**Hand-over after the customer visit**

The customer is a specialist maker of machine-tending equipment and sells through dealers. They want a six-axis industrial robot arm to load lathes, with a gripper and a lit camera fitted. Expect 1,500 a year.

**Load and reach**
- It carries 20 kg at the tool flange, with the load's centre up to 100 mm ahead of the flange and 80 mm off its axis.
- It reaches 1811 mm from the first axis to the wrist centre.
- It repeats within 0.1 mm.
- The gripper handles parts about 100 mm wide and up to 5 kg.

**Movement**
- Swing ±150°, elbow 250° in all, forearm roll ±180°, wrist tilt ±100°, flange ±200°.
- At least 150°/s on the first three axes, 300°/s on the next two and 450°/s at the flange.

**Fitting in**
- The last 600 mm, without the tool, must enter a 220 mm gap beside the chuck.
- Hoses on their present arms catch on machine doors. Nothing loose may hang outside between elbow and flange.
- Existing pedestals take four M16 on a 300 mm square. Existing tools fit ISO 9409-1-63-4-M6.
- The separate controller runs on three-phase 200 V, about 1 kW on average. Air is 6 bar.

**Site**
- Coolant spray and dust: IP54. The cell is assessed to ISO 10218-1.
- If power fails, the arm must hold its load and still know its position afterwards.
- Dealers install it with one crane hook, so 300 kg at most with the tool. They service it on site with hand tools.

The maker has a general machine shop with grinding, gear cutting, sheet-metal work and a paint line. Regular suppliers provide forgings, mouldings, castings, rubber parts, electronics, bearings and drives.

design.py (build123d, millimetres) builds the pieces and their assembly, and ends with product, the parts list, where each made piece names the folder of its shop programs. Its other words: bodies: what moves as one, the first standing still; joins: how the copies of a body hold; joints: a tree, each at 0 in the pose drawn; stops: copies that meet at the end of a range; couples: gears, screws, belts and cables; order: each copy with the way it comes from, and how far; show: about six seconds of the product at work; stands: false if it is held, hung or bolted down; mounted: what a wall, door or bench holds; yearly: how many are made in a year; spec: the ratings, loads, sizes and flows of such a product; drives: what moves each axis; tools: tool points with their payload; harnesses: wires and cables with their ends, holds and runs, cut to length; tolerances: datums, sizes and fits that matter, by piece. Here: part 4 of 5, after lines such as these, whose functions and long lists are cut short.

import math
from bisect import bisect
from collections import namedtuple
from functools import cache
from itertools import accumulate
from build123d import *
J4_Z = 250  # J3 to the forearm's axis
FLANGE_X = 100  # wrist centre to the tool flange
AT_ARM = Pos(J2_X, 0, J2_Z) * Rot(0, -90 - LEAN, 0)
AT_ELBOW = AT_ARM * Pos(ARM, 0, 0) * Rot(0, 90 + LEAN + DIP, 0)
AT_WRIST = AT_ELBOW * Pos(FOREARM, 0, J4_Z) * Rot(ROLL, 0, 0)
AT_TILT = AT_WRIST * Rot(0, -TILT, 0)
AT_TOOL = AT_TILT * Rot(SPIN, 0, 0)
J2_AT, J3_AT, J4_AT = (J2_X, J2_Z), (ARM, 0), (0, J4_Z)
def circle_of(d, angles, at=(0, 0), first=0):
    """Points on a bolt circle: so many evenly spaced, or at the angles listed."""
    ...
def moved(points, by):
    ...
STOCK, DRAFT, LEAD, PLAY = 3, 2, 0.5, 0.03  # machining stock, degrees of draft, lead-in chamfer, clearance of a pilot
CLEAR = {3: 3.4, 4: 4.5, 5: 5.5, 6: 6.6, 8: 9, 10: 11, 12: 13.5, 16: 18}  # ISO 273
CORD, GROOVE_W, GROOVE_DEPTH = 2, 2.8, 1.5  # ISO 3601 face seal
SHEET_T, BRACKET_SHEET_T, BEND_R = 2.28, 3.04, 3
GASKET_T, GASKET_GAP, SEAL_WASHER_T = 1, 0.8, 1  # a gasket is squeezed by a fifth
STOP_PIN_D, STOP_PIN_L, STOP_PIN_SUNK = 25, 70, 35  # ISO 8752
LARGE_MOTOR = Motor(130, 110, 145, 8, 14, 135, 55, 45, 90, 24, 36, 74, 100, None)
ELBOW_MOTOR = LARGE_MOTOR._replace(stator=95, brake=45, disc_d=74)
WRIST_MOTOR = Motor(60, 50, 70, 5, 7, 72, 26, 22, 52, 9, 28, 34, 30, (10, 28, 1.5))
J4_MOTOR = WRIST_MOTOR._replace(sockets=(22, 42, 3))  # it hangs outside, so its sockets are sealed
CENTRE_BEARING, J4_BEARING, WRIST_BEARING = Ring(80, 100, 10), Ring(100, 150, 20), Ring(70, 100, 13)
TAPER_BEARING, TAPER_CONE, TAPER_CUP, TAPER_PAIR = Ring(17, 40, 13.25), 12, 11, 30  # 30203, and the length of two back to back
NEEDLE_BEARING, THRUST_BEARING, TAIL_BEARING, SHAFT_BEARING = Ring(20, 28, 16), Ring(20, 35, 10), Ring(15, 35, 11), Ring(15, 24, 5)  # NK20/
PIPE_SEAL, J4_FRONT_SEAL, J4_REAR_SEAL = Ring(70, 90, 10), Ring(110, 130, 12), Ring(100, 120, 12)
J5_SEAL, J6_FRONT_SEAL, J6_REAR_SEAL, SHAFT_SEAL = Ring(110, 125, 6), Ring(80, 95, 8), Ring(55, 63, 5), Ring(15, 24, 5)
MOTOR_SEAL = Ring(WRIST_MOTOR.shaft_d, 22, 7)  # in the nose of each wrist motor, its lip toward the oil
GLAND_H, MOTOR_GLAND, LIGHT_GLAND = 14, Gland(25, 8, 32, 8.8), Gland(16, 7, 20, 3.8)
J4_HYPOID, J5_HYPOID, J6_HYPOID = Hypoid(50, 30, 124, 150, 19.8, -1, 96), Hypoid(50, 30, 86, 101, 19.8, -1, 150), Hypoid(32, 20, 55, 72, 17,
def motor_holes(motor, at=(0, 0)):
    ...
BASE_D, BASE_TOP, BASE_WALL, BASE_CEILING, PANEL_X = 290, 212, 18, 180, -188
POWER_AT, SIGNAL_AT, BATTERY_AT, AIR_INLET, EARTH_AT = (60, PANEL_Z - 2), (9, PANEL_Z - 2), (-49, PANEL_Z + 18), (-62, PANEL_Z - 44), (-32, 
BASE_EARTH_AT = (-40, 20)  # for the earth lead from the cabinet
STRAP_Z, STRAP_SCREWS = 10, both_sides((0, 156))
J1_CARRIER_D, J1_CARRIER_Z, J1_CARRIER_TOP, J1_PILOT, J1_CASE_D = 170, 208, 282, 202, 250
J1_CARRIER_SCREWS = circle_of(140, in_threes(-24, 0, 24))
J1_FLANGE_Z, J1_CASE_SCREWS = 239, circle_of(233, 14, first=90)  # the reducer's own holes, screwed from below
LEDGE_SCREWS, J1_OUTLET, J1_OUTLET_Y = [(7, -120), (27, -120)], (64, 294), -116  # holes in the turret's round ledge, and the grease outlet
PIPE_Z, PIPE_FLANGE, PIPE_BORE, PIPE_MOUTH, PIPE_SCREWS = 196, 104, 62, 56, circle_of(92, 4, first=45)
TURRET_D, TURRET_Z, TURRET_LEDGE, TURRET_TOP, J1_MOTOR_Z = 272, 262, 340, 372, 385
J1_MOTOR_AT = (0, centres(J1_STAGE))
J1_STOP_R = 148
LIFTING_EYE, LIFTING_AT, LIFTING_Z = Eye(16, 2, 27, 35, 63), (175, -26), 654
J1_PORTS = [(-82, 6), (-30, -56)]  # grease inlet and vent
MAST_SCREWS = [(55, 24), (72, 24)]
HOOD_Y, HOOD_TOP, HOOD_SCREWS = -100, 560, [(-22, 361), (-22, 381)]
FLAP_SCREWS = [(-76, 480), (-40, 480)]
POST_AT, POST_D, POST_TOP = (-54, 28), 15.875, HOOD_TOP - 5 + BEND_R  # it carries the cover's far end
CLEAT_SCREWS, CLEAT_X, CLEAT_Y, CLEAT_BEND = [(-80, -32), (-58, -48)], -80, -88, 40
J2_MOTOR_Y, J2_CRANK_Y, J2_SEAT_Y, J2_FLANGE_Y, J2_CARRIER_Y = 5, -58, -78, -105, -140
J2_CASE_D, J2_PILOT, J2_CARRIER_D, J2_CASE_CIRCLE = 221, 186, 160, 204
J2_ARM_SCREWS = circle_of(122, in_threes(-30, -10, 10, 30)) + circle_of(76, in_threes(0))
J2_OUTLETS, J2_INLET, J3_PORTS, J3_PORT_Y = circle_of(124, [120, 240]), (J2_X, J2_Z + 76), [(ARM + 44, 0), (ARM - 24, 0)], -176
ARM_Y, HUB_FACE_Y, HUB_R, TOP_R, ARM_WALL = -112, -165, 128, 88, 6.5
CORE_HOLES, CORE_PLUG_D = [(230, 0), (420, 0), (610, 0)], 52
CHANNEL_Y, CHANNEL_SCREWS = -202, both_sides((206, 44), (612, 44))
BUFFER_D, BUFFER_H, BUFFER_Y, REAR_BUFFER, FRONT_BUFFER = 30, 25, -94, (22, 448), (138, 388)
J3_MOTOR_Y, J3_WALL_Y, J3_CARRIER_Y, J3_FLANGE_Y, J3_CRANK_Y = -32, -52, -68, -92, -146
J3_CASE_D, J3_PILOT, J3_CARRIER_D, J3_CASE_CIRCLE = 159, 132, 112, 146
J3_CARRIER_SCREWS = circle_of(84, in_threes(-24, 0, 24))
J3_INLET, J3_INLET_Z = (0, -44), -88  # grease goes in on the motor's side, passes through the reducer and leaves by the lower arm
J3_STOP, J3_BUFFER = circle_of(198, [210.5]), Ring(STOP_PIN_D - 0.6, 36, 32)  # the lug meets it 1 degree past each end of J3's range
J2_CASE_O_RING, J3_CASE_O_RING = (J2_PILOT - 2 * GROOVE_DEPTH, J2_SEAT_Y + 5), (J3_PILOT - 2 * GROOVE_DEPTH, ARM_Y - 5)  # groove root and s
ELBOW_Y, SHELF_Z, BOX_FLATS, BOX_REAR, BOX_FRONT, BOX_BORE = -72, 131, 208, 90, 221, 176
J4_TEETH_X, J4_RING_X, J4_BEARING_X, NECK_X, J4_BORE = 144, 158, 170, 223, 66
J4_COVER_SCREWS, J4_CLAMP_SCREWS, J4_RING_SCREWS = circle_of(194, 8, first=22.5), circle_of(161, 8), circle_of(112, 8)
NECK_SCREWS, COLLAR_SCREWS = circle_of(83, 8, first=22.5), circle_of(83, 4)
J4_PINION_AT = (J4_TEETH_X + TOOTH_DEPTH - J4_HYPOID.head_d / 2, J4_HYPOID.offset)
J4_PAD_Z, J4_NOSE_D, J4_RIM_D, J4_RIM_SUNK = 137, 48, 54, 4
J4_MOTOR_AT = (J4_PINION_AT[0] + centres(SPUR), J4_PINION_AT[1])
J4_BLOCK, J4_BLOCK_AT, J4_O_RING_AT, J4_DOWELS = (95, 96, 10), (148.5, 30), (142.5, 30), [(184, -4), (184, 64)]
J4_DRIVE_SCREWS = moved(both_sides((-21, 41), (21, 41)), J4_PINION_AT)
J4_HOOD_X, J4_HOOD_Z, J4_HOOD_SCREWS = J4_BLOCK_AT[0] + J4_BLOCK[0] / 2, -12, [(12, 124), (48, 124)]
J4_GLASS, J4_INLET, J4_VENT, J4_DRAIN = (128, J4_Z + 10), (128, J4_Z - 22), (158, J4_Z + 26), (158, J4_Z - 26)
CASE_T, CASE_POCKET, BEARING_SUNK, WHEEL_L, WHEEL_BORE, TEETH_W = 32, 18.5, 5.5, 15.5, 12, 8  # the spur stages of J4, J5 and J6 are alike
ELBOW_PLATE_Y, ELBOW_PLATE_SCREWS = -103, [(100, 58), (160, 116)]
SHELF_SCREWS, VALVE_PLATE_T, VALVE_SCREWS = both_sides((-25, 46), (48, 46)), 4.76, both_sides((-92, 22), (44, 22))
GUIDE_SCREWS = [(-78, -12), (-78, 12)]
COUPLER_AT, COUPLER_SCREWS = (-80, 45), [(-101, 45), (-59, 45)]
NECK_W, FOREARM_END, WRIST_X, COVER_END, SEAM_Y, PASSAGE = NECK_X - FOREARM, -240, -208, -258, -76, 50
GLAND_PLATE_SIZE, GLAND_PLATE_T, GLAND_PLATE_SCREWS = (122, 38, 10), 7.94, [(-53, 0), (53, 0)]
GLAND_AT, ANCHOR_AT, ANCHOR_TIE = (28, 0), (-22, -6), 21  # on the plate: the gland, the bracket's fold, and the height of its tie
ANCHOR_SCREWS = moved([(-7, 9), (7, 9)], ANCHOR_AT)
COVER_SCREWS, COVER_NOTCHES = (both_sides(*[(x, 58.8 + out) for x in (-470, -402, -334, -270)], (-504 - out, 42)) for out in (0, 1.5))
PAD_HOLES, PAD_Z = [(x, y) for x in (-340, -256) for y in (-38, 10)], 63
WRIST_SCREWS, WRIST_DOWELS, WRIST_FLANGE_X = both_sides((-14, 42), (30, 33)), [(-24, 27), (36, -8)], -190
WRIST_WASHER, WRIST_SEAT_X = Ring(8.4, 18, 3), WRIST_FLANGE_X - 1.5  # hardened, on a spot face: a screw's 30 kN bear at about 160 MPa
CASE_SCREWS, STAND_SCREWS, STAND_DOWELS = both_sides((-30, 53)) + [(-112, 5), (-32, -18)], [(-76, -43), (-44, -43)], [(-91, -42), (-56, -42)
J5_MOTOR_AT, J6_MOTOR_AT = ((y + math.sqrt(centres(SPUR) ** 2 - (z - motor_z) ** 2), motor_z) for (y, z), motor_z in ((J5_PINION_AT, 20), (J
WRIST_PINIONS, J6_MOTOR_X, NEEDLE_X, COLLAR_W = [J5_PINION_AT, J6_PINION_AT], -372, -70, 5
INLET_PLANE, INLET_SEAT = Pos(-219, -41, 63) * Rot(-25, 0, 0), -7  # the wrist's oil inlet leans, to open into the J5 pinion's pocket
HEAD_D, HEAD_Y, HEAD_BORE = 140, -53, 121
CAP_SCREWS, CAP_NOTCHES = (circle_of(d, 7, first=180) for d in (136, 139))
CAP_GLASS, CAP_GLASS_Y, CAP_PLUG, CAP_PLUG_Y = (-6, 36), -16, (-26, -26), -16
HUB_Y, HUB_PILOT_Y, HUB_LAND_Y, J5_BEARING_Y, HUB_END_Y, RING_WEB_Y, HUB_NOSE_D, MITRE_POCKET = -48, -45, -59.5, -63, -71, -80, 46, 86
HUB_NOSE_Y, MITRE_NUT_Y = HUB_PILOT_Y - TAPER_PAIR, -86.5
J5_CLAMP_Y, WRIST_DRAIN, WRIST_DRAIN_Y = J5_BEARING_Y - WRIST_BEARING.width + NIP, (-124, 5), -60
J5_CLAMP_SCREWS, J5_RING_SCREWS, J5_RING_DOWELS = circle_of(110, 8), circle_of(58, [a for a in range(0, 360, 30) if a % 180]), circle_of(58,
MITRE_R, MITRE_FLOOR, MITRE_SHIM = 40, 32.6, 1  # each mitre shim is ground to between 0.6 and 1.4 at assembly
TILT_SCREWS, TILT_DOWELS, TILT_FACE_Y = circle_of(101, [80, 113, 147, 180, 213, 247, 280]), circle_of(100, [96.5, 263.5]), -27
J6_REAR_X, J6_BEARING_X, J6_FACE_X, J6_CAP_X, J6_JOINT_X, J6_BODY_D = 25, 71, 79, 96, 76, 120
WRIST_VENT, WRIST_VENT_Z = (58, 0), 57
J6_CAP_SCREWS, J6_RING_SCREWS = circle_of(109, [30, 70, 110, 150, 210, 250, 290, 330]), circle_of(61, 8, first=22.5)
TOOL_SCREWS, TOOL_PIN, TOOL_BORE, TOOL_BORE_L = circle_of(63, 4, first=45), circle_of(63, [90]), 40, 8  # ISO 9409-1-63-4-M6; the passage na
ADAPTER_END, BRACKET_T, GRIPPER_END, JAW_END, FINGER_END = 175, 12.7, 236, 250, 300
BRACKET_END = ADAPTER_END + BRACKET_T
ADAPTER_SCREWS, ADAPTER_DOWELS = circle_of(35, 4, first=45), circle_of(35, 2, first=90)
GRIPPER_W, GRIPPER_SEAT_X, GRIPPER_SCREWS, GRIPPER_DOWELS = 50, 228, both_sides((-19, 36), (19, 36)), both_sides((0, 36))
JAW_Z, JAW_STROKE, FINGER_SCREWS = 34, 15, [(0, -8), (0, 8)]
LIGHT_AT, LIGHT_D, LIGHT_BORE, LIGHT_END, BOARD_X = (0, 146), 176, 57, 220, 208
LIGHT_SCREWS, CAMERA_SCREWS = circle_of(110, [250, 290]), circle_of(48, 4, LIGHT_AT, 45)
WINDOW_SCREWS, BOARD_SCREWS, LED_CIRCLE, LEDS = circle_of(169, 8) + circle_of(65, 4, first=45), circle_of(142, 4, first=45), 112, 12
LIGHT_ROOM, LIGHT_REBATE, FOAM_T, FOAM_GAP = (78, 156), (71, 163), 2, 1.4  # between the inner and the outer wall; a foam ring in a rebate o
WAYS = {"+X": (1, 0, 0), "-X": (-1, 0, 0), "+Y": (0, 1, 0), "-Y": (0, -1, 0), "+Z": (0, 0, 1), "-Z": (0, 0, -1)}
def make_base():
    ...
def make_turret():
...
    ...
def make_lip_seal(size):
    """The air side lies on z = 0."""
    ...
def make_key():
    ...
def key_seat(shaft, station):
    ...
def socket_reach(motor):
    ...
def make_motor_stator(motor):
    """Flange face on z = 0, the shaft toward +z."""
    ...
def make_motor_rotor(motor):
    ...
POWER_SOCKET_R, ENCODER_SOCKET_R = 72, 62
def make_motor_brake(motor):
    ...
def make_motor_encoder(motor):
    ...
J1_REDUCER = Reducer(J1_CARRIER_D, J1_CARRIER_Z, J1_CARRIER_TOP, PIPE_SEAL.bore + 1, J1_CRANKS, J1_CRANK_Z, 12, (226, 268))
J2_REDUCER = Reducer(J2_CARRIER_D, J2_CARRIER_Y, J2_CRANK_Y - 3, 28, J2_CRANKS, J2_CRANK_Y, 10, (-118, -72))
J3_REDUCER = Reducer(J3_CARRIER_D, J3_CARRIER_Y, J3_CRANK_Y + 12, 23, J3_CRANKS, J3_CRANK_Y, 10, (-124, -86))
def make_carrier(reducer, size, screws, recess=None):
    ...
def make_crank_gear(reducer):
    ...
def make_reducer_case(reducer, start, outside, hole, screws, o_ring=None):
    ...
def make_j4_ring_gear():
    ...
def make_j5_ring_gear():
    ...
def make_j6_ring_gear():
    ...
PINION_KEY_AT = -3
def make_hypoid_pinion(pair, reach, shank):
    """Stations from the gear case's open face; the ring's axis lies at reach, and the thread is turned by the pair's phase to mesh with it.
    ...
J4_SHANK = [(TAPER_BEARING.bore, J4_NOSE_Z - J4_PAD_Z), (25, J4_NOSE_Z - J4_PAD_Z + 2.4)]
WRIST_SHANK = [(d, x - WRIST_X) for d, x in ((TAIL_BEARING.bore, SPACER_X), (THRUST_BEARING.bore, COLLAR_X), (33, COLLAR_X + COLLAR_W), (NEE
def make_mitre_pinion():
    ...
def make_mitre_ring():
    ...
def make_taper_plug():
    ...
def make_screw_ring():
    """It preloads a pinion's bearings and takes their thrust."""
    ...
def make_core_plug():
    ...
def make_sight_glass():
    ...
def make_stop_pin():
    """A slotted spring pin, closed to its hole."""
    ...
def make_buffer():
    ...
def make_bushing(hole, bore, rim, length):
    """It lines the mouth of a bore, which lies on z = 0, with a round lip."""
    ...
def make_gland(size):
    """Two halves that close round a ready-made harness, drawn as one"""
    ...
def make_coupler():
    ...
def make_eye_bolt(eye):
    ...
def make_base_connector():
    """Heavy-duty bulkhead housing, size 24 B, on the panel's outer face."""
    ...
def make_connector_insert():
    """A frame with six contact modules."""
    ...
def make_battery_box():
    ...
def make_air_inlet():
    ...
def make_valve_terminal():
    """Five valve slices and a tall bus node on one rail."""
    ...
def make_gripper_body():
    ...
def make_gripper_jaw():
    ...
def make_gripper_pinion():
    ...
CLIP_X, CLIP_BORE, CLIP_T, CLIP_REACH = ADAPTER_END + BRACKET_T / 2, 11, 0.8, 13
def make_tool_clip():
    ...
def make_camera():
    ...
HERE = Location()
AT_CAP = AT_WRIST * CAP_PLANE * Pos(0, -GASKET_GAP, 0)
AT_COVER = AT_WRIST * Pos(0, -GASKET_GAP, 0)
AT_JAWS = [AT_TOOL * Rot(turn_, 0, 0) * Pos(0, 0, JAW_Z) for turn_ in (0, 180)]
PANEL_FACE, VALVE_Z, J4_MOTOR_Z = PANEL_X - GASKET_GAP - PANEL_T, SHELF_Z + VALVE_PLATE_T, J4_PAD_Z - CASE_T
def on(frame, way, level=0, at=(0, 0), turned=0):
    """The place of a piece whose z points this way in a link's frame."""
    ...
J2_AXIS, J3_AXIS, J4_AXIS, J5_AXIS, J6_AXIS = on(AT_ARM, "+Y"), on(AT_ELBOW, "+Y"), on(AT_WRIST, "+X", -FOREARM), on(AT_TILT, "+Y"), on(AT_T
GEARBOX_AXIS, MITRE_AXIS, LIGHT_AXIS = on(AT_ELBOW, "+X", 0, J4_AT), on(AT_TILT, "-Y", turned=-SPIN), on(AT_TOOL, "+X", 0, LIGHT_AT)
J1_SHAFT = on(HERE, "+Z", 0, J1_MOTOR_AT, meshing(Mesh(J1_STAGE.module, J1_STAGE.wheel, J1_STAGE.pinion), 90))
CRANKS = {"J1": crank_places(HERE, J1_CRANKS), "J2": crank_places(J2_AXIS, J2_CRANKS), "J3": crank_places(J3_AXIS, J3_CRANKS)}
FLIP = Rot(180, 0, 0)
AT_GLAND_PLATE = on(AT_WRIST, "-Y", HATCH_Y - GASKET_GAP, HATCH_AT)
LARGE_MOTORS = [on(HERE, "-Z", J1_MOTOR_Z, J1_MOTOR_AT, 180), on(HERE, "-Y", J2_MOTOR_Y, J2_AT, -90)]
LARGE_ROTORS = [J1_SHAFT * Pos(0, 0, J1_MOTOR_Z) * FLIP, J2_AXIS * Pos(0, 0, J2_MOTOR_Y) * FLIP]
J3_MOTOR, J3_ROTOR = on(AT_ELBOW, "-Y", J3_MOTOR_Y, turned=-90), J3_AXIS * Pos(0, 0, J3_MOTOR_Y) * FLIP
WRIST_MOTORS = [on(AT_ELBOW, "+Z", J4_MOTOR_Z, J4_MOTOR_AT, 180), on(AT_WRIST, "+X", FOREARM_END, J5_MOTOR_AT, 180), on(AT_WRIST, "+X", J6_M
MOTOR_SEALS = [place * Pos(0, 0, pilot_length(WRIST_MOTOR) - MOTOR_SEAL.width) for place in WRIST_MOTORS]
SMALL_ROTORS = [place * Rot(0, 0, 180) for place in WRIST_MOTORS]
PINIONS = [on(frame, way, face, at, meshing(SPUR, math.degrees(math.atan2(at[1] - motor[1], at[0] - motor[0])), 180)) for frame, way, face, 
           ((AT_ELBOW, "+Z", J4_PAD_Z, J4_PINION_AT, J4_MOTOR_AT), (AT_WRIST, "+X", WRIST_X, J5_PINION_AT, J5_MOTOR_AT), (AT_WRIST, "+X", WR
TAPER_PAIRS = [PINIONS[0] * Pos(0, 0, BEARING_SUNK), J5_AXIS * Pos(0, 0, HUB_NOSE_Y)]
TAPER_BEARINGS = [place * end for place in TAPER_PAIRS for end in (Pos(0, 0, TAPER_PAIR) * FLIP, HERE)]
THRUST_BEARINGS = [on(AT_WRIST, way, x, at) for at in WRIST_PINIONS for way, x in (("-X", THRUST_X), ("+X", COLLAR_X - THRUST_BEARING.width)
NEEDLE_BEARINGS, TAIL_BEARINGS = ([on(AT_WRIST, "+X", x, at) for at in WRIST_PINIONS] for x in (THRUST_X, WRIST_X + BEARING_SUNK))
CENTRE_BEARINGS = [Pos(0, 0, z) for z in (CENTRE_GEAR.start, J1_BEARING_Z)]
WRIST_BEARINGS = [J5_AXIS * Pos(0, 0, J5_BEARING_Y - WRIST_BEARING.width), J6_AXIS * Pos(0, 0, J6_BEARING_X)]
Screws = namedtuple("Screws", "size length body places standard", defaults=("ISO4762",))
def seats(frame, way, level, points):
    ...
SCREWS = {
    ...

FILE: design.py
    "Ledge screw": Screws(8, 12, "turret", seats(HERE, "+Z", TURRET_LEDGE, LEDGE_SCREWS)),
    "J1 outlet bolt": Screws(8, 10, "turret", seats(HERE, "-Y", J1_OUTLET_Y - SEAL_WASHER_T, [J1_OUTLET])),
    "J1 motor screw": Screws(8, 30, "turret", seats(HERE, "+Z", J1_MOTOR_Z + LARGE_MOTOR.flange, motor_holes(LARGE_MOTOR, J1_MOTOR_AT))),
    "J1 pinion screw": Screws(6, 45, "J1 rotor", seats(J1_SHAFT, "-Z", J1_PINION.start, [(0, 0)])),
    "J2 case screw": Screws(10, 45, "turret", seats(HERE, "-Y", J2_FLANGE_Y, circle_of(J2_CASE_CIRCLE, 16, J2_AT))),
    "J2 motor screw": Screws(8, 30, "turret", seats(HERE, "+Y", J2_MOTOR_Y + LARGE_MOTOR.flange, motor_holes(LARGE_MOTOR, J2_AT))),
    "J2 gear screw": Screws(6, 45, "J2 rotor", seats(J2_AXIS, "-Z", J2_INPUT.start, [(0, 0)])),
    "Bracket screw": Screws(6, 12, "turret", seats(HERE, "+Z", TURRET_TOP + BRACKET_SHEET_T, MAST_SCREWS + CLEAT_SCREWS), "ISO7380"),
    "Turret cover screw": Screws(6, 12, "turret", seats(HERE, "-Y", HOOD_Y - BRACKET_SHEET_T, HOOD_SCREWS), "ISO7380"),
    "Post stud": Screws(8, 25, "turret", seats(HERE, "+Z", TURRET_TOP + 13, [POST_AT]), "ISO4026"),
    "Post screw": Screws(6, 12, "turret", seats(HERE, "+Z", POST_TOP + BRACKET_SHEET_T, [POST_AT]), "ISO7380"),
    "Flap screw": Screws(4, 10, "turret", seats(HERE, "-Y", HOOD_Y - BRACKET_SHEET_T, FLAP_SCREWS), "ISO7380"),
    "J2 arm screw": Screws(10, 40, "lower arm", seats(AT_ARM, "-Y", HUB_FACE_Y, J2_ARM_SCREWS)),
    "Seal bolt": Screws(8, 10, "lower arm", seats(AT_ARM, "-Y", HUB_FACE_Y - SEAL_WASHER_T, J2_OUTLETS) + seats(AT_ARM, "-Y", J3_PORT_Y - SEAL_WASHER_T, J3_PORTS)),
    "Channel screw": Screws(6, 12, "lower arm", seats(AT_ARM, "-Y", CHANNEL_Y - SHEET_T, CHANNEL_SCREWS)),
    "J3 case screw": Screws(6, 35, "lower arm", seats(AT_ARM, "+Y", J3_FLANGE_Y, circle_of(J3_CASE_CIRCLE, 16, J3_AT, 11.25))),
    "J3 carrier screw": Screws(10, 35, "elbow", seats(AT_ELBOW, "+Y", J3_SEAT_Y, J3_CARRIER_SCREWS)),
    "J3 motor screw": Screws(8, 30, "elbow", seats(AT_ELBOW, "+Y", J3_MOTOR_Y + ELBOW_MOTOR.flange, motor_holes(ELBOW_MOTOR))),
    "J3 gear screw": Screws(6, 100, "J3 rotor", seats(J3_AXIS, "-Z", J3_INPUT.start, [(0, 0)])),
    "J4 retainer screw": Screws(5, 14, "elbow", seats(AT_ELBOW, "-X", J4_CLAMP.start, moved(J4_CLAMP_SCREWS, J4_AT))),
    "J4 cover screw": Screws(5, 16, "elbow", seats(AT_ELBOW, "-X", J4_COVER.start, moved(J4_COVER_SCREWS, J4_AT))),
    "J4 bracket screw": Screws(5, 10, "elbow", seats(AT_ELBOW, "-X", J4_COVER.start - SHEET_T, moved(GUIDE_SCREWS, J4_AT))),
    "J4 case screw": Screws(5, 35, "elbow", seats(AT_ELBOW, "-Z", J4_PAD_Z - 25, J4_DRIVE_SCREWS)),
    "J4 motor screw": Screws(5, 14, "elbow", seats(AT_ELBOW, "-Z", J4_MOTOR_Z - WRIST_MOTOR.flange, motor_holes(WRIST_MOTOR, J4_MOTOR_AT))),
    "J4 drain bolt": Screws(8, 10, "elbow", seats(AT_ELBOW, "+Y", BOX_FLATS / 2 - 2 + SEAL_WASHER_T, [J4_DRAIN])),
    "J3 inlet bolt": Screws(6, 8, "elbow", seats(AT_ELBOW, "-Z", J3_INLET_Z - SEAL_WASHER_T, [J3_INLET]), "ISO7380"),
    "J4 vent bolt": Screws(6, 8, "elbow", seats(AT_ELBOW, "+Y", BOX_FLATS / 2 - 2 + SEAL_WASHER_T, [J4_VENT]), "ISO7380"),
    "Motor cover screw": Screws(5, 10, "elbow", seats(AT_ELBOW, "+X", J4_HOOD_X + SHEET_T, J4_HOOD_SCREWS)),
    "Elbow plate screw": Screws(8, 16, "elbow", seats(AT_ELBOW, "-Y", ELBOW_PLATE_Y - BRACKET_SHEET_T, ELBOW_PLATE_SCREWS), "ISO7380"),
    "Valve plate screw": Screws(6, 14, "elbow", seats(AT_ELBOW, "+Z", VALVE_Z, SHELF_SCREWS)),
    "Valve screw": Screws(4, 10, "elbow", seats(AT_ELBOW, "+Z", VALVE_Z + 6, VALVE_SCREWS)),
    "Coupler screw": Screws(4, 8, "elbow", seats(AT_ELBOW, "+Z", VALVE_Z + 4, COUPLER_SCREWS)),
    "J4 ring screw": Screws(5, 14, "forearm", seats(J4_AXIS, "-Z", J4_RING_X - 7, J4_RING_SCREWS)),
    "Collar screw": Screws(5, 25, "forearm", seats(J4_AXIS, "+Z", COLLAR_SEAT_X, COLLAR_SCREWS)),
    "Neck screw": Screws(6, 100, "forearm", seats(J4_AXIS, "-Z", NECK_SEAT_X, NECK_SCREWS)),
    "Forearm cover screw": Screws(4, 14, "forearm", seats(AT_COVER, "-Y", SEAM_Y - 6, COVER_SCREWS)),
    "Gland plate screw": Screws(5, 16, "forearm", seats(AT_GLAND_PLATE, "+Z", GLAND_PLATE_T, GLAND_PLATE_SCREWS)),
    "Forearm bracket screw": Screws(4, 10, "forearm", seats(AT_GLAND_PLATE, "-Z", -SHEET_T, ANCHOR_SCREWS)),
    "Pad plug": Screws(8, 8, "forearm", seats(AT_WRIST, "+Z", PAD_Z - 1, PAD_HOLES), "ISO4026"),
    "Wrist screw": Screws(8, 70, "forearm", seats(AT_WRIST, "+X", WRIST_SEAT_X + WRIST_WASHER.width, WRIST_SCREWS)),
    "Wrist case screw": Screws(5, 30, "forearm", seats(AT_WRIST, "-X", WRIST_X - 21, CASE_SCREWS)),
    "Stand screw": Screws(5, 20, "forearm", seats(AT_WRIST, "+X", FOREARM_END + 10, STAND_SCREWS)),
    "J5 motor screw": Screws(5, 14, "forearm", seats(AT_WRIST, "-X", FOREARM_END - WRIST_MOTOR.flange, motor_holes(WRIST_MOTOR, J5_MOTOR_AT))),
    "J6 motor screw": Screws(5, 14, "forearm", seats(AT_WRIST, "-X", J6_MOTOR_X - WRIST_MOTOR.flange, motor_holes(WRIST_MOTOR, J6_MOTOR_AT))),
    "J5 retainer screw": Screws(4, 12, "forearm", seats(AT_WRIST, "-Y", RING_WEB_Y, J5_CLAMP_SCREWS)),
    "Wrist cap screw": Screws(4, 10, "forearm", seats(AT_CAP, "-Y", -4, CAP_SCREWS)),
    "Oil plug": Screws(6, 8, "forearm", [on(AT_CAP, "-Y", CAP_PLUG_Y - SEAL_WASHER_T, CAP_PLUG), on(AT_WRIST, "+Y", WRIST_DRAIN_Y + SEAL_WASHER_T, WRIST_DRAIN)], "ISO7380"),
    "Wrist inlet bolt": Screws(8, 10, "forearm", [on(AT_WRIST * INLET_PLANE, "+Z", INLET_SEAT + SEAL_WASHER_T)]),
    "Wrist vent bolt": Screws(6, 8, "tilting body", [on(AT_TILT, "+Z", WRIST_VENT_Z + SEAL_WASHER_T, WRIST_VENT)], "ISO7380"),
    "J5 ring screw": Screws(4, 12, "tilting body", seats(AT_TILT, "-Y", RING_WEB_Y + 4, J5_RING_SCREWS)),
    "Tilting body screw": Screws(5, 25, "tilting body", seats(AT_TILT, "+Y", TILT_FACE_Y - 5.5, TILT_SCREWS)),
    "J6 housing screw": Screws(4, 16, "tilting body", seats(AT_TILT, "+X", J6_SHOULDER_X + 2, J6_CAP_SCREWS)),
    "Flange screw": Screws(4, 30, "flange", seats(AT_TOOL, "+X", FLANGE_X - 5, J6_RING_SCREWS)),
    "Adapter screw": Screws(6, 16, "flange", seats(AT_TOOL, "+X", FLANGE_X + 8, TOOL_SCREWS)),
    "Camera bracket screw": Screws(6, 20, "flange", seats(AT_TOOL, "+X", ADAPTER_END + 6.2, ADAPTER_SCREWS)),
    "Clip screw": Screws(4, 8, "flange", seats(AT_TOOL, "+Y", GRIPPER_W / 2 + 2 * CLIP_T, [(CLIP_X, 0)])),
    "Gripper screw": Screws(5, 50, "flange", seats(AT_TOOL, "+X", GRIPPER_SEAT_X, GRIPPER_SCREWS)),
    "Light screw": Screws(5, 20, "flange", seats(AT_TOOL, "-X", ADAPTER_END, moved(LIGHT_SCREWS, LIGHT_AT))),
    "Camera screw": Screws(3, 20, "flange", seats(AT_TOOL, "+X", BRACKET_END, CAMERA_SCREWS)),
    "Board screw": Screws(3, 8, "flange", seats(LIGHT_AXIS, "+Z", BOARD_X + BOARD_T, BOARD_SCREWS)),
    "Window screw": Screws(3, 8, "flange", seats(LIGHT_AXIS, "+Z", LIGHT_END + WINDOW_T, WINDOW_SCREWS)),
    "Upper finger screw": Screws(5, 16, "upper jaw", seats(AT_JAWS[0], "+X", JAW_END + FINGER_FOOT, FINGER_SCREWS)),
    "Lower finger screw": Screws(5, 16, "lower jaw", seats(AT_JAWS[1], "+X", JAW_END + FINGER_FOOT, FINGER_SCREWS)),
    **{f"{axis} set screw": Screws(3, 3, f"{axis} rotor", seats(motor, "+X", SHAFT_BEARING.bore / 2, [(0, SET_SCREW_AT)]), "ISO4026") for axis, motor in zip(("J4", "J5", "J6"), WRIST_MOTORS)},
}


def screws(name):
    kind = SCREWS[name]
    return [place * make_screw(kind.standard, kind.size, kind.length) for place in kind.places]


def grooved(frame, way, level, at=(0, 0)):
    return on(frame, way, level, at) * Pos(0, 0, -GROOVE_DEPTH / 2)


O_RINGS = {"Pipe O-ring": (72, [grooved(HERE, "+Z", PIPE_Z)]), "J1 carrier O-ring": (116, [grooved(HERE, "+Z", J1_CARRIER_Z)]), "J1 case O-ring": (208, [grooved(HERE, "-Z", TURRET_Z)]),
           "Motor O-ring": (116, [grooved(HERE, "+Z", J1_MOTOR_Z, J1_MOTOR_AT), grooved(HERE, "+Y", J2_MOTOR_Y, J2_AT), grooved(AT_ELBOW, "+Y", J3_MOTOR_Y)]),
           "J2 carrier O-ring": (146, [grooved(AT_ARM, "+Y", J2_CARRIER_Y)]), "J3 carrier O-ring": (100, [grooved(AT_ELBOW, "-Y", J3_CARRIER_Y)]),
           "Screw O-ring": (12, [grooved(AT_ARM, "+Y", J2_CARRIER_Y, at) for at in J2_ARM_SCREWS]),
           "J2 case O-ring": (J2_CASE_O_RING[0], [on(HERE, "+Y", J2_CASE_O_RING[1], J2_AT)]), "J3 case O-ring": (J3_CASE_O_RING[0], [on(AT_ARM, "+Y", J3_CASE_O_RING[1], J3_AT)]),
           "J4 cover O-ring": (180, [grooved(AT_ELBOW, "-X", BOX_REAR, J4_AT)]), "J4 case O-ring": (72, [grooved(AT_ELBOW, "+Z", J4_PAD_Z, J4_O_RING_AT)]),
           "Small motor O-ring": (46, [place * Pos(0, 0, MOTOR_RECESS - GROOVE_DEPTH / 2) for place in WRIST_MOTORS[:2]]), "Hub O-ring": (88, [grooved(AT_TILT, "+Y", HUB_Y)])}


def squeezed(frame, way, level):
    """The place of a gasket that lies on this face."""
    return on(frame, way, level) * Pos(0, 0, (GASKET_GAP - GASKET_T) / 2)


def under(*names):
    """The places of the sealing rings under these screws."""
    return [place * Pos(0, 0, -SEAL_WASHER_T) for name in names for place in SCREWS[name].places]


def o_rings(name):
    return copies(make_o_ring(O_RINGS[name][0]), O_RINGS[name][1])


def copies(piece, places):
    return [place * piece for place in places]


if __name__ == "__main__":
    assembly = Compound(children=[
        HERE * make_base(),  # Base-1
        HERE * make_cable_pipe(),  # Cable pipe-1
        Pos(0, 0, STRAP_Z - SHEET_T) * make_base_cable_bracket(),  # Base cable bracket-1
        on(HERE, "+X", PANEL_FACE) * make_connector_panel(),  # Connector panel-1
        *copies(make_base_connector(), seats(HERE, "-X", PANEL_FACE, [POWER_AT, SIGNAL_AT])),  # Base connector
        on(HERE, "-X", PANEL_FACE, POWER_AT) * make_connector_insert(),  # Power insert-1
        on(HERE, "-X", PANEL_FACE, SIGNAL_AT) * make_connector_insert(),  # Signal insert-1
        on(HERE, "-X", PANEL_FACE, BATTERY_AT) * make_battery_box(),  # Battery box-1
        on(HERE, "-X", PANEL_FACE, AIR_INLET) * make_air_inlet(),  # Air inlet-1
        on(HERE, "+X", PANEL_FACE + PANEL_T, AIR_INLET) * make_nut(14, 17, 4),  # Air inlet nut-1
        *copies(make_stop_pin(), [on(HERE, "+Z", BASE_TOP - STOP_PIN_SUNK, (-J1_STOP_R, 0)), on(HERE, "-Z", TURRET_Z + STOP_PIN_SUNK, (J1_STOP_R, 0), 180)]),  # J1 stop pin
        HERE * make_carrier(J1_REDUCER, 12, J1_CARRIER_SCREWS, (CENTRE_BEARING.od, CENTRE_GEAR.start, J1_CARRIER_TOP)),  # J1 reducer carrier-1
        HERE * make_reducer_case(J1_REDUCER, BASE_TOP + 3, [(210, J1_FLANGE_Z), (J1_CASE_D, TURRET_Z), (J1_PILOT - PLAY, J1_CARRIER_TOP + 1)], CLEAR[10], J1_CASE_SCREWS),  # J1 reducer case-1
        *copies(make_crank_gear(J1_REDUCER), CRANKS["J1"]),  # J1 crank gear
        HERE * make_centre_gear(),  # Centre gear-1
        CENTRE_BEARINGS[0] * make_bearing_ring(CENTRE_BEARING, False),  # Reducer bearing inner ring-1
        CENTRE_BEARINGS[0] * make_bearing_ring(CENTRE_BEARING, True),  # Reducer bearing outer ring-1
        CENTRE_BEARINGS[1] * make_bearing_ring(CENTRE_BEARING, False),  # Centre bearing inner ring-1
        CENTRE_BEARINGS[1] * make_bearing_ring(CENTRE_BEARING, True),  # Centre bearing outer ring-1
        HERE * make_turret(),  # Turret-1
        on(HERE, "-Z", TURRET_TOP) * make_lip_seal(PIPE_SEAL),  # Pipe seal-1
        Pos(0, 0, TURRET_TOP + 6) * make_bushing(PIPE_BORE, PIPE_MOUTH, PIPE_SEAL.bore, 12),  # Pipe grommet-1
        *copies(make_buffer(), [on(HERE, "+Z", REAR_BUFFER[1], (REAR_BUFFER[0], BUFFER_Y)), on(HERE, "+X", FRONT_BUFFER[0], (BUFFER_Y, FRONT_BUFFER[1]))]),  # J2 buffer
        on(HERE, "+Z", LIFTING_Z, LIFTING_AT, 90) * make_eye_bolt(LIFTING_EYE),  # Eye bolt-1
        *copies(make_motor_stator(LARGE_MOTOR), LARGE_MOTORS),  # Large motor stator
        *copies(make_motor_brake(LARGE_MOTOR), LARGE_MOTORS),  # Large motor brake
        *copies(make_motor_encoder(LARGE_MOTOR), LARGE_MOTORS),  # Large motor encoder
        *copies(make_motor_rotor(LARGE_MOTOR), LARGE_ROTORS),  # Large motor rotor
        J1_SHAFT * make_j1_pinion(),  # J1 pinion-1
        Pos(0, 0, TURRET_TOP) * make_turret_cable_bracket(),  # Turret cable bracket-1
        Pos(0, 0, TURRET_TOP) * make_sleeve_cleat(),  # Sleeve cleat-1
        on(HERE, "-Y", HOOD_Y) * make_turret_cable_cover(),  # Turret cable cover-1
        Pos(*POST_AT) * make_cover_post(),  # Cover post-1

        on(HERE, "-Y", HOOD_Y + FLAP_T) * make_cable_flap(),  # Cable flap-1
        *copies(make_nut(4, 7, 3.2), seats(HERE, "+Y", HOOD_Y + FLAP_T, FLAP_SCREWS)),  # Flap nut
        on(HERE, "+Y", 0, J2_AT) * make_reducer_case(J2_REDUCER, -128, [(182, J2_FLANGE_Y), (J2_CASE_D, J2_SEAT_Y), (J2_PILOT - PLAY, -62)], CLEAR[10], circle_of(J2_CASE_CIRCLE, 16), J2_CASE_O_RING),  # J2 reducer case-1
        J2_AXIS * make_carrier(J2_REDUCER, 10, J2_ARM_SCREWS),  # J2 reducer carrier-1
        *copies(make_crank_gear(J2_REDUCER), CRANKS["J2"]),  # J2 crank gear
        J2_AXIS * make_j2_input_gear(),  # J2 input gear-1
        AT_ARM * make_lower_arm(),  # Lower arm-1
        *copies(make_core_plug(), seats(AT_ARM, "+Y", ARM_Y - 1, CORE_HOLES)),  # Core plug
        on(AT_ARM, "-Y", CHANNEL_ROOF) * make_cable_channel(),  # Cable channel-1
        on(AT_ELBOW, "-Y", ELBOW_Y + STOP_PIN_SUNK, J3_STOP[0], 30) * make_stop_pin(),  # Arm stop pin-1
        on(AT_ELBOW, "-Y", ELBOW_Y, J3_STOP[0]) * make_plain_ring(*J3_BUFFER),  # J3 buffer-1
        on(AT_ARM, "+Y", 0, J3_AT) * make_reducer_case(J3_REDUCER, -132, [(J3_PILOT - PLAY, ARM_Y), (J3_CASE_D, J3_FLANGE_Y), (130, -78)], CLEAR[6], circle_of(J3_CASE_CIRCLE, 16, first=11.25), J3_CASE_O_RING),  # J3 reducer case-1
        J3_AXIS * make_carrier(J3_REDUCER, 10, J3_CARRIER_SCREWS, (42, J3_CARRIER_Y, J3_CARRIER_Y - 7)),  # J3 reducer carrier-1
        *copies(make_crank_gear(J3_REDUCER), CRANKS["J3"]),  # J3 crank gear
        J3_AXIS * make_j3_input_gear(),  # J3 input gear-1
        J3_MOTOR * make_motor_stator(ELBOW_MOTOR),  # J3 motor stator-1
        J3_MOTOR * make_motor_brake(ELBOW_MOTOR),  # J3 motor brake-1
        J3_MOTOR * make_motor_encoder(ELBOW_MOTOR),  # J3 motor encoder-1
        J3_ROTOR * make_motor_rotor(ELBOW_MOTOR),  # J3 motor rotor-1
        AT_ELBOW * make_elbow_casing(),  # Elbow casing-1
        J3_AXIS * make_j3_pressure_ring(),  # J3 pressure ring-1
        on(AT_ELBOW, "-Y", ELBOW_PLATE_Y) * make_elbow_cable_plate(),  # Elbow cable plate-1
        on(AT_ELBOW, "+Z", SHELF_Z) * make_valve_plate(),  # Valve plate-1
        on(AT_ELBOW, "+Z", VALVE_Z) * make_valve_terminal(),  # Valve terminal-1
        on(AT_ELBOW, "+Z", VALVE_Z, COUPLER_AT) * make_coupler(),  # Camera coupler-1
        GEARBOX_AXIS * Pos(0, 0, J4_BEARING_X) * make_bearing_ring(J4_BEARING, True),  # J4 bearing outer ring-1
        J4_AXIS * Pos(0, 0, J4_BEARING_X) * make_bearing_ring(J4_BEARING, False),  # J4 bearing inner ring-1
        GEARBOX_AXIS * make_j4_bearing_retainer(),  # J4 bearing retainer-1
        GEARBOX_AXIS * make_j4_rear_cover(),  # J4 rear cover-1
        on(AT_ELBOW, "+X", BOX_REAR - 4, J4_AT) * make_lip_seal(J4_REAR_SEAL),  # J4 rear seal-1
        on(AT_ELBOW, "-X", BOX_FRONT, J4_AT) * make_lip_seal(J4_FRONT_SEAL),  # J4 front seal-1
        on(AT_ELBOW, "-X", J4_COVER.start, J4_AT) * make_j4_cable_bracket(),  # J4 cable bracket-1
        J4_AXIS * make_j4_spindle(),  # J4 spindle-1
        J4_AXIS * make_j4_collar(),  # J4 collar-1
        J4_AXIS * make_j4_ring_gear(),  # J4 ring gear-1
        on(AT_ELBOW, "+Z", 0, J4_PINION_AT) * make_j4_pinion_housing(),  # J4 pinion housing-1
        AT_ELBOW * make_j4_gear_case(),  # J4 gear case-1
        *copies(make_plain_ring(0, 5, 12), seats(AT_ELBOW, "+Z", J4_PAD_Z - 7, J4_DOWELS)),  # J4 dowel
        on(AT_ELBOW, "+X", J4_HOOD_X) * make_j4_motor_cover(),  # J4 motor cover-1
        WRIST_MOTORS[0] * make_motor_stator(J4_MOTOR),  # J4 motor stator-1
        *copies(make_motor_stator(WRIST_MOTOR), WRIST_MOTORS[1:]),  # Small motor stator
        WRIST_MOTORS[0] * make_motor_brake(J4_MOTOR),  # J4 motor brake-1
        *copies(make_motor_brake(WRIST_MOTOR), WRIST_MOTORS[1:]),  # Small motor brake
        WRIST_MOTORS[0] * make_motor_encoder(J4_MOTOR),  # J4 motor encoder-1
        *copies(make_motor_encoder(WRIST_MOTOR), WRIST_MOTORS[1:]),  # Small motor encoder
        SMALL_ROTORS[0] * make_motor_rotor(J4_MOTOR),  # J4 motor rotor-1
        *copies(make_motor_rotor(WRIST_MOTOR), SMALL_ROTORS[1:]),  # Small motor rotor
        *copies(make_lip_seal(MOTOR_SEAL), MOTOR_SEALS),  # Motor shaft seal
        *copies(make_motor_pinion(), [place * Pos(0, 0, CASE_T) for place in SMALL_ROTORS[:2]]),  # Motor pinion
        SMALL_ROTORS[2] * Pos(0, 0, -J6_MOTOR_BACK) * make_j6_drive_shaft(),  # J6 drive shaft-1
        PINIONS[0] * make_hypoid_pinion(J4_HYPOID, J4_Z - J4_PAD_Z, J4_SHANK),  # J4 hypoid pinion-1
        PINIONS[1] * make_hypoid_pinion(J5_HYPOID, -WRIST_X, WRIST_SHANK),  # J5 hypoid pinion-1
        PINIONS[2] * make_hypoid_pinion(J6_HYPOID, -WRIST_X, WRIST_SHANK),  # J6 hypoid pinion-1
        *copies(make_taper_ring(False), TAPER_BEARINGS),  # Taper bearing inner ring
        *copies(make_taper_ring(True), TAPER_BEARINGS),  # Taper bearing outer ring
        *copies(make_cone_spacer(), [place * Pos(0, 0, TAPER_CONE) for place in TAPER_PAIRS]),  # Cone spacer
        *copies(make_needle_bearing(), NEEDLE_BEARINGS),  # Needle bearing
        *copies(make_thrust_ring(False), THRUST_BEARINGS),  # Thrust bearing inner ring
        *copies(make_thrust_ring(True), THRUST_BEARINGS),  # Thrust bearing outer ring
        *copies(make_bearing_ring(TAIL_BEARING, False), TAIL_BEARINGS),  # Tail bearing inner ring
        *copies(make_bearing_ring(TAIL_BEARING, True), TAIL_BEARINGS),  # Tail bearing outer ring
        *copies(make_wrist_spacer(), seats(AT_WRIST, "+X", 0, WRIST_PINIONS)),  # Wrist spacer
        *copies(make_spur_wheel(), PINIONS),  # Spur wheel
        *copies(make_nut(10, 16, 5), [place * Pos(0, 0, WHEEL_START - 5) for place in PINIONS]),  # Pinion nut
        *copies(make_key(), [place * key_seat(WHEEL_BORE, PINION_KEY_AT) for place in PINIONS]),  # Key
        AT_WRIST * make_forearm(),  # Forearm-1
        AT_COVER * make_forearm_cover(),  # Forearm cover-1
        AT_GLAND_PLATE * make_gland_plate(),  # Gland plate-1
        AT_GLAND_PLATE * Pos(0, 0, -SHEET_T) * make_forearm_cable_bracket(),  # Forearm cable bracket-1
        on(AT_GLAND_PLATE, "+Z", GLAND_PLATE_T, GLAND_AT) * make_gland(MOTOR_GLAND),  # Gland-1
        squeezed(AT_GLAND_PLATE, "-Z", 0) * make_hatch_gasket(),  # Hatch gasket-1
        AT_WRIST * make_wrist_gear_case(),  # Wrist gear case-1
        AT_WRIST * make_j6_motor_stand(),  # J6 motor stand-1
        *copies(make_plain_ring(0, 5, 12), seats(AT_WRIST, "-X", FOREARM_END + 6, STAND_DOWELS)),  # Stand dowel
        on(AT_WRIST, "-X", WRIST_X - CASE_POCKET, J6_MOTOR_AT) * make_bearing_ring(SHAFT_BEARING, False),  # Shaft bearing inner ring-1
        on(AT_WRIST, "-X", WRIST_X - CASE_POCKET, J6_MOTOR_AT) * make_bearing_ring(SHAFT_BEARING, True),  # Shaft bearing outer ring-1
        on(AT_WRIST, "+X", FOREARM_END, J6_MOTOR_AT) * make_lip_seal(SHAFT_SEAL),  # Shaft seal-1
        *copies(make_plain_ring(0, 6, 50), seats(AT_WRIST, "+X", FOREARM_END - 9, WRIST_DOWELS)),  # Wrist dowel
        AT_WRIST * make_wrist_housing(),  # Wrist housing-1
        *copies(make_plain_ring(*WRIST_WASHER), seats(AT_WRIST, "+X", WRIST_SEAT_X, WRIST_SCREWS)),  # Wrist washer
        *copies(make_screw_ring(), seats(AT_WRIST, "-X", WRIST_X + BEARING_SUNK, WRIST_PINIONS)),  # Screw ring
        AT_CAP * make_wrist_cap(),  # Wrist cap-1
        *copies(make_bearing_ring(WRIST_BEARING, False), WRIST_BEARINGS),  # Wrist bearing inner ring
        *copies(make_bearing_ring(WRIST_BEARING, True), WRIST_BEARINGS),  # Wrist bearing outer ring
        on(AT_WRIST, "+Y") * make_j5_bearing_retainer(),  # J5 bearing retainer-1
        on(AT_WRIST, "-Y", HEAD_Y) * make_lip_seal(J5_SEAL),  # J5 seal-1
        J5_AXIS * make_j5_hub(),  # J5 hub-1
        J5_AXIS * make_j5_ring_gear(),  # J5 ring gear-1
        *copies(make_plain_ring(0, 5, 12), seats(AT_TILT, "-Y", HUB_END_Y + 6, J5_RING_DOWELS) + seats(AT_TILT, "+Y", HUB_Y - 6, TILT_DOWELS)),  # Hub dowel
        MITRE_AXIS * make_mitre_pinion(),  # Mitre pinion-1
        MITRE_AXIS * FLIP * make_j6_ring_gear(),  # J6 ring gear-1
        MITRE_AXIS * Pos(0, 0, -MITRE_NUT_Y) * make_nut(12, 18, 6),  # Mitre nut-1
        AT_TILT * make_tilting_body(),  # Tilting body-1
        on(AT_TILT, "+X", J6_REAR_X + 1) * make_lip_seal(J6_REAR_SEAL),  # J6 rear seal-1
        on(AT_TILT, "+X") * make_j6_bearing_housing(),  # J6 bearing housing-1
        on(AT_TILT, "-X", J6_CAP_X - 1) * make_lip_seal(J6_FRONT_SEAL),  # J6 front seal-1
        J6_AXIS * make_mitre_ring(),  # Mitre ring-1
        on(AT_TOOL, "-X", J6_REAR_X - 1) * make_bushing(PASSAGE, 42, PASSAGE + 2, 12),  # Wrist bushing-1
        J6_AXIS * make_tool_flange(),  # Tool flange-1
        *copies(make_taper_plug(), [*seats(HERE, "+Z", TURRET_TOP, J1_PORTS), on(HERE, "+Y", J2_MOTOR_Y, J2_INLET), on(AT_ELBOW, "+Y", BOX_FLATS / 2 - 2, J4_INLET)]),  # Taper plug
        *copies(make_sight_glass(), [on(AT_ELBOW, "+Y", BOX_FLATS / 2 - 2, J4_GLASS), on(AT_CAP, "-Y", CAP_GLASS_Y, CAP_GLASS)]),  # Sight glass
        on(AT_TOOL, "+X", FLANGE_X - 7, TOOL_PIN[0]) * make_plain_ring(0, 6, 14),  # Tool dowel-1
        J6_AXIS * make_tool_adapter(),  # Tool adapter-1
        *copies(make_plain_ring(0, 6, 16), seats(AT_TOOL, "+X", ADAPTER_END - 7, ADAPTER_DOWELS)),  # Adapter dowel
        *copies(make_plain_ring(0, 5, 12), seats(AT_TOOL, "+X", BRACKET_END - 6, GRIPPER_DOWELS)),  # Gripper dowel
        on(AT_TOOL, "+X", ADAPTER_END) * make_camera_bracket(),  # Camera bracket-1
        AT_TOOL * make_gripper_body(),  # Gripper body-1
        *copies(make_gripper_jaw(), AT_JAWS),  # Gripper jaw
        J6_AXIS * make_gripper_pinion(),  # Gripper pinion-1
        *copies(make_finger(), AT_JAWS),  # Finger
        on(AT_TOOL, "+Y", GRIPPER_W / 2, (CLIP_X, 0), 180) * make_tool_clip(),  # Tool clip-1
        LIGHT_AXIS * make_camera(),  # Camera-1
        LIGHT_AXIS * make_light_housing(),  # Light housing-1
        LIGHT_AXIS * Pos(0, 0, BOARD_X) * make_light_board(),  # Light board-1
        LIGHT_AXIS * Pos(0, 0, LIGHT_END) * make_light_window(),  # Light window-1
        LIGHT_AXIS * Pos(0, 0, LIGHT_END - (FOAM_GAP + FOAM_T) / 2) * make_inner_window_gasket(),  # Inner window gasket-1
        LIGHT_AXIS * Pos(0, 0, LIGHT_END - (FOAM_GAP + FOAM_T) / 2) * make_outer_window_gasket(),  # Outer window gasket-1
        on(LIGHT_AXIS, "-Z", BRACKET_END, LIGHT_LEAD_AT) * make_gland(LIGHT_GLAND),  # Light gland-1
        squeezed(AT_WRIST, "+X", WRIST_X - GASKET_GAP) * make_wrist_gasket(),  # Wrist gasket-1
        squeezed(AT_CAP, "+Y", 0) * make_cap_gasket(),  # Cap gasket-1
        squeezed(AT_WRIST, "-Y", SEAM_Y) * make_cover_gasket(),  # Cover gasket-1
        on(AT_WRIST, "+X", COVER_END - (FOAM_GAP + FOAM_T) / 2) * make_cover_end_gasket(),  # Cover end gasket-1
        squeezed(HERE, "+X", PANEL_X - GASKET_GAP) * make_panel_gasket(),  # Panel gasket-1
        squeezed(J4_AXIS, "+Z", J4_JOINT_X) * make_j4_gasket(),  # J4 gasket-1
        squeezed(AT_TILT, "+X", J6_FACE_X) * make_j6_gasket(),  # J6 gasket-1
        squeezed(J6_AXIS, "-Z", J6_JOINT_X) * make_flange_gasket(),  # Flange gasket-1
        on(J4_AXIS, "-Z", J4_RING_X) * make_j4_mesh_shim(),  # J4 mesh shim-1
        WRIST_BEARINGS[0] * FLIP * make_j5_mesh_shim(),  # J5 mesh shim-1
        TAPER_PAIRS[1] * FLIP * make_j6_mesh_shim(),  # J6 mesh shim-1
        J5_AXIS * Pos(0, 0, HUB_PILOT_Y) * make_mitre_pinion_shim(),  # Mitre pinion shim-1
        *copies(make_mitre_ring_shim(), [J6_AXIS * Pos(0, 0, x) for x in (J6_BEARING_X - MITRE_SHIM, J6_SHOULDER_X)]),  # Mitre ring shim
        *copies(make_plain_ring(8.2, 12, SEAL_WASHER_T), under("Seal bolt", "J4 drain bolt", "J1 outlet bolt", "Wrist inlet bolt")),  # Seal washer
        *copies(make_plain_ring(6.2, 10, SEAL_WASHER_T), under("J4 vent bolt", "Oil plug", "Wrist vent bolt", "J3 inlet bolt")),  # Small seal washer
        *o_rings("Pipe O-ring"),  # Pipe O-ring
        *o_rings("J1 carrier O-ring"),  # J1 carrier O-ring
        *o_rings("J1 case O-ring"),  # J1 case O-ring
        *o_rings("Motor O-ring"),  # Motor O-ring
        *o_rings("J2 carrier O-ring"),  # J2 carrier O-ring
        *o_rings("J3 carrier O-ring"),  # J3 carrier O-ring
        *o_rings("Screw O-ring"),  # Screw O-ring
        *o_rings("J2 case O-ring"),  # J2 case O-ring
        *o_rings("J3 case O-ring"),  # J3 case O-ring
        *o_rings("J4 cover O-ring"),  # J4 cover O-ring
        *o_rings("J4 case O-ring"),  # J4 case O-ring
        *o_rings("Small motor O-ring"),  # Small motor O-ring
        *o_rings("Hub O-ring"),  # Hub O-ring
        *screws("Pipe screw"),  # Pipe screw
        *screws("J1 carrier screw"),  # J1 carrier screw
        *screws("Strap screw"),  # Strap screw
        *screws("Panel screw"),  # Panel screw
        *screws("Earth screw"),  # Earth screw
        *copies(make_plain_ring(5.3, 10, 0.6), [on(HERE, "+X", PANEL_FACE + PANEL_T + 0.8, EARTH_AT), on(HERE, "-X", PANEL_X, BASE_EARTH_AT)]),  # Earth washer
        on(HERE, "+X", PANEL_FACE + PANEL_T + 1.4, EARTH_AT) * make_nut(5, 8, 4.7),  # Earth nut-1
        *screws("Base earth screw"),  # Base earth screw
        *screws("Connector screw"),  # Connector screw
        *screws("J1 case screw"),  # J1 case screw
        *screws("Ledge screw"),  # Ledge screw
        *screws("J1 outlet bolt"),  # J1 outlet bolt
        *screws("J1 motor screw"),  # J1 motor screw
        *screws("J1 pinion screw"),  # J1 pinion screw
        *screws("J2 case screw"),  # J2 case screw
        *screws("J2 motor screw"),  # J2 motor screw
        *screws("J2 gear screw"),  # J2 gear screw
        *screws("Bracket screw"),  # Bracket screw
        *screws("Turret cover screw"),  # Turret cover screw
        *screws("Post stud"),  # Post stud
        *screws("Post screw"),  # Post screw
        *screws("Flap screw"),  # Flap screw
        *screws("J2 arm screw"),  # J2 arm screw
        *screws("Seal bolt"),  # Seal bolt
        *screws("Channel screw"),  # Channel screw
        *screws("J3 case screw"),  # J3 case screw
        *screws("J3 carrier screw"),  # J3 carrier screw
        *screws("J3 motor screw"),  # J3 motor screw
        *screws("J3 gear screw"),  # J3 gear screw
        *screws("J4 retainer screw"),  # J4 retainer screw
        *screws("J4 cover screw"),  # J4 cover screw
        *screws("J4 bracket screw"),  # J4 bracket screw
        *screws("J4 case screw"),  # J4 case screw
        *screws("J4 motor screw"),  # J4 motor screw
        *screws("J4 drain bolt"),  # J4 drain bolt
        *screws("J3 inlet bolt"),  # J3 inlet bolt
        *screws("J4 vent bolt"),  # J4 vent bolt
        *screws("Motor cover screw"),  # Motor cover screw
        *screws("Elbow plate screw"),  # Elbow plate screw
        *screws("Valve plate screw"),  # Valve plate screw
        *screws("Valve screw"),  # Valve screw
        *screws("Coupler screw"),  # Coupler screw
        *screws("J4 ring screw"),  # J4 ring screw
        *screws("Collar screw"),  # Collar screw
        *screws("Neck screw"),  # Neck screw
        *screws("Forearm cover screw"),  # Forearm cover screw
        *screws("Gland plate screw"),  # Gland plate screw
        *screws("Forearm bracket screw"),  # Forearm bracket screw
        *screws("Pad plug"),  # Pad plug
        *screws("Wrist screw"),  # Wrist screw
        *screws("Wrist case screw"),  # Wrist case screw
        *screws("Stand screw"),  # Stand screw
        *screws("J5 motor screw"),  # J5 motor screw
        *screws("J6 motor screw"),  # J6 motor screw
        *screws("J5 retainer screw"),  # J5 retainer screw
        *screws("Wrist cap screw"),  # Wrist cap screw
        *screws("Oil plug"),  # Oil plug
        *screws("Wrist inlet bolt"),  # Wrist inlet bolt
        *screws("Wrist vent bolt"),  # Wrist vent bolt
        *screws("J5 ring screw"),  # J5 ring screw
        *screws("Tilting body screw"),  # Tilting body screw
        *screws("J6 housing screw"),  # J6 housing screw
        *screws("Flange screw"),  # Flange screw
        *screws("Adapter screw"),  # Adapter screw
        *screws("Camera bracket screw"),  # Camera bracket screw
        *screws("Clip screw"),  # Clip screw
        *screws("Gripper screw"),  # Gripper screw
        *screws("Light screw"),  # Light screw
        *screws("Camera screw"),  # Camera screw
        *screws("Board screw"),  # Board screw
        *screws("Window screw"),  # Window screw
        *screws("Upper finger screw"),  # Upper finger screw
        *screws("Lower finger screw"),  # Lower finger screw
        *screws("J4 set screw"),  # J4 set screw
        *screws("J5 set screw"),  # J5 set screw
        *screws("J6 set screw"),  # J6 set screw
    ])


# ================================================================ wiring
def spot(frame, x=0, y=0, z=0):
    return [round(v, 4) for v in (frame * Pos(x, y, z)).position]


def heading(frame, way):
    return [round(v, 8) for v in ((frame * Pos(*WAYS.get(way, way))).position - frame.position).normalized()]


def led(frame, *points):
    return [spot(frame, *p) for p in points]


def socket(copy, by, frame, at, out, row=None, **more):
    return {"on": copy, "by": by, "at": spot(frame, *at), "out": heading(frame, out), **({"row": heading(frame, row)} if row else {}), **more}


def tie(copy, frame, at, along, **more):
    """Without a copy, a loose breakout."""
    return {**({"tie": copy} if copy else {}), "at": spot(frame, *at), "along": heading(frame, along), **more}


def motor_sockets(axis, name, k, motor, place, angled=None):
    if motor.sockets:
        plugs = (("power", "M12 power 6", -10), ("encoder", "M12 8", 11)) if motor is J4_MOTOR else (("power", "Micro-Fit 2x3", -6), ("encoder", "DF11 2x3", 8))
        return {f"{axis} {end}": socket(f"{name} motor stator-{k}", by, place, (socket_reach(motor), y, -20), "-Z", "+Y", keyed="by length and label") for end, by, y in plugs}
    bend = {"exit": heading(place, angled)} if angled else {}
    return {f"{axis} power": socket(f"{name} motor brake-{k}", "M23 6", place, (POWER_SOCKET_R, 0, -motor.stator - motor.brake / 2), "+X", keyed="by coded inserts", **bend),
            f"{axis} encoder": socket(f"{name} motor encoder-{k}", "M12 8", place, (ENCODER_SOCKET_R, 0, -motor.stator - motor.brake - 12), "+X", keyed="by length and label", **bend)}


# Supplies. All but the battery come from the controller's cabinet. Its stop circuit brakes with the motors, then drops the holding brakes and cuts the amplifiers.
# Power connector: contacts 1 to 12 bear 40 A, 13 to 36 bear 10 A, and 37 is the frame's earth, which makes first.
#   200 V three-phase, a servo amplifier for each motor, with the gauges and the steady and peak amps of PHASES
#   90 V DC from the brake outputs: 0.4 A for each of the six brakes, through the motor's power plug
# Signal connector: contacts 1 to 36, two screened modules for Ethernet, which take its screens as the plugs' shells do, and 45, the frame's earth.
#   5 V DC and a screened serial pair from each encoder input: 0.3 A an encoder; 6 V from the battery box keeps their counts
#   24 V DC, 1 A, and a bus cable to the valve terminal, which switches the ring light and the gripper's air (6 bar)
#   Ethernet with power (PoE, 48 V, 0.1 A) from the vision port to the camera
PHASES = {"J1": ("AWG14", 12, 30), "J2": ("AWG12", 15, 40), "J3": ("AWG16", 7, 22), "J4": ("AWG20", 4, 10), "J5": ("AWG20", 4, 10), "J6": ("AWG20", 4, 10)}
AXES = list(PHASES)
# Contacts for U, V, W, earth, brake + and brake -. The leading earth contact, bonded to the shell, is the third of an M23 5+PE, and the sixth of an M-coded M12 (IEC 61076-2-111).
M23_POWER, M12_POWER, MICRO_FIT_POWER = (1, 2, 6, 3, 4, 5), (1, 2, 3, 6, 4, 5), (1, 2, 3, 4, 5, 6)
POWER_PINS = {"J1": M23_POWER, "J2": M23_POWER, "J3": M23_POWER, "J4": M12_POWER, "J5": MICRO_FIT_POWER, "J6": MICRO_FIT_POWER}


def servo_wires(k, axis):
    """Two contacts of the battery box belong to each axis: its count is kept with the cabinet unplugged."""
    size, amps, _ = PHASES[axis]
    phases = [(f"{axis} U", "red", amps), (f"{axis} V", "white", amps), (f"{axis} W", "black", amps), ("PE", "green-yellow", 0)]
    plug = [f"{axis} power.{pin}" for pin in POWER_PINS[axis]]
    return [*([net, f"power.{4 * k + i + 1}", plug[i], f"{size} PTFE flex 600 V {colour}", load] for i, (net, colour, load) in enumerate(phases)),
            *([f"{axis} brake{sign}", f"power.{25 + 2 * k + i}", plug[4 + i], f"AWG22 PTFE flex 600 V {colour}", 0.4] for i, (sign, colour) in enumerate((("+", "yellow"), ("-", "brown")))),
            [f"{axis} +5V", f"signal.{5 * k + 1}", f"{axis} encoder.1", "AWG22 flex red", 0.3], ["0V", f"signal.{5 * k + 2}", f"{axis} encoder.2", "AWG22 flex black", 0.3],
            ["+6V", f"battery.{k + 1}", f"{axis} encoder.3", "AWG22 flex orange", 0.01], ["0V", f"battery.{k + 7}", f"signal.{5 * k + 2}", "AWG22 flex black", 0.01]]


def encoder_pair(k, axis):
    return {"kind": "2x0.14 screened robot cable", "d": 3, "from": "signal", "to": f"{axis} encoder",
            "cores": [[f"{axis} {net}", str(5 * k - 1 + pin), str(pin), colour, 0.02] for pin, net, colour in ((4, "RD+", "white"), (5, "RD-", "blue"), (6, "screen", "drain"))]}


def ethernet(name, start, end, first, order):
    """first: the contact where its cores begin; order: the signals on the pins of the plug at its end, from pin 1."""
    return {"kind": "4x0.14 screened robot cable, Cat5e star quad", "d": 4, "from": start, "to": end,
            "cores": [[f"{name} {net}", str(first + k), str(k + 1), QUAD[net], 0.1] for k, net in enumerate(order)]}


def hose(d, bore, start, end):
    return {"kind": f"PU hose {d}x{bore}", "d": d, "from": start, "to": end}


def sleeved(*via, cover="black sleeve"):
    return {"via": list(via), "cover": cover}

LOOP_COVER, LOOP_R, PIPE_COVER = "grey sleeve 35", 18.5, "grey sleeve"
QUAD = {"TD+": "yellow", "TD-": "orange", "RD+": "white", "RD-": "blue"}
M8_ETHERNET, M12_ETHERNET = ("TD+", "RD+", "RD-", "TD-"), ("TD+", "RD+", "TD-", "RD-")  # IEC 61076-2-104, and -101 D-coded
ARM_HARNESS = {
    "name": "Arm", "after": "Elbow plate screw-1",
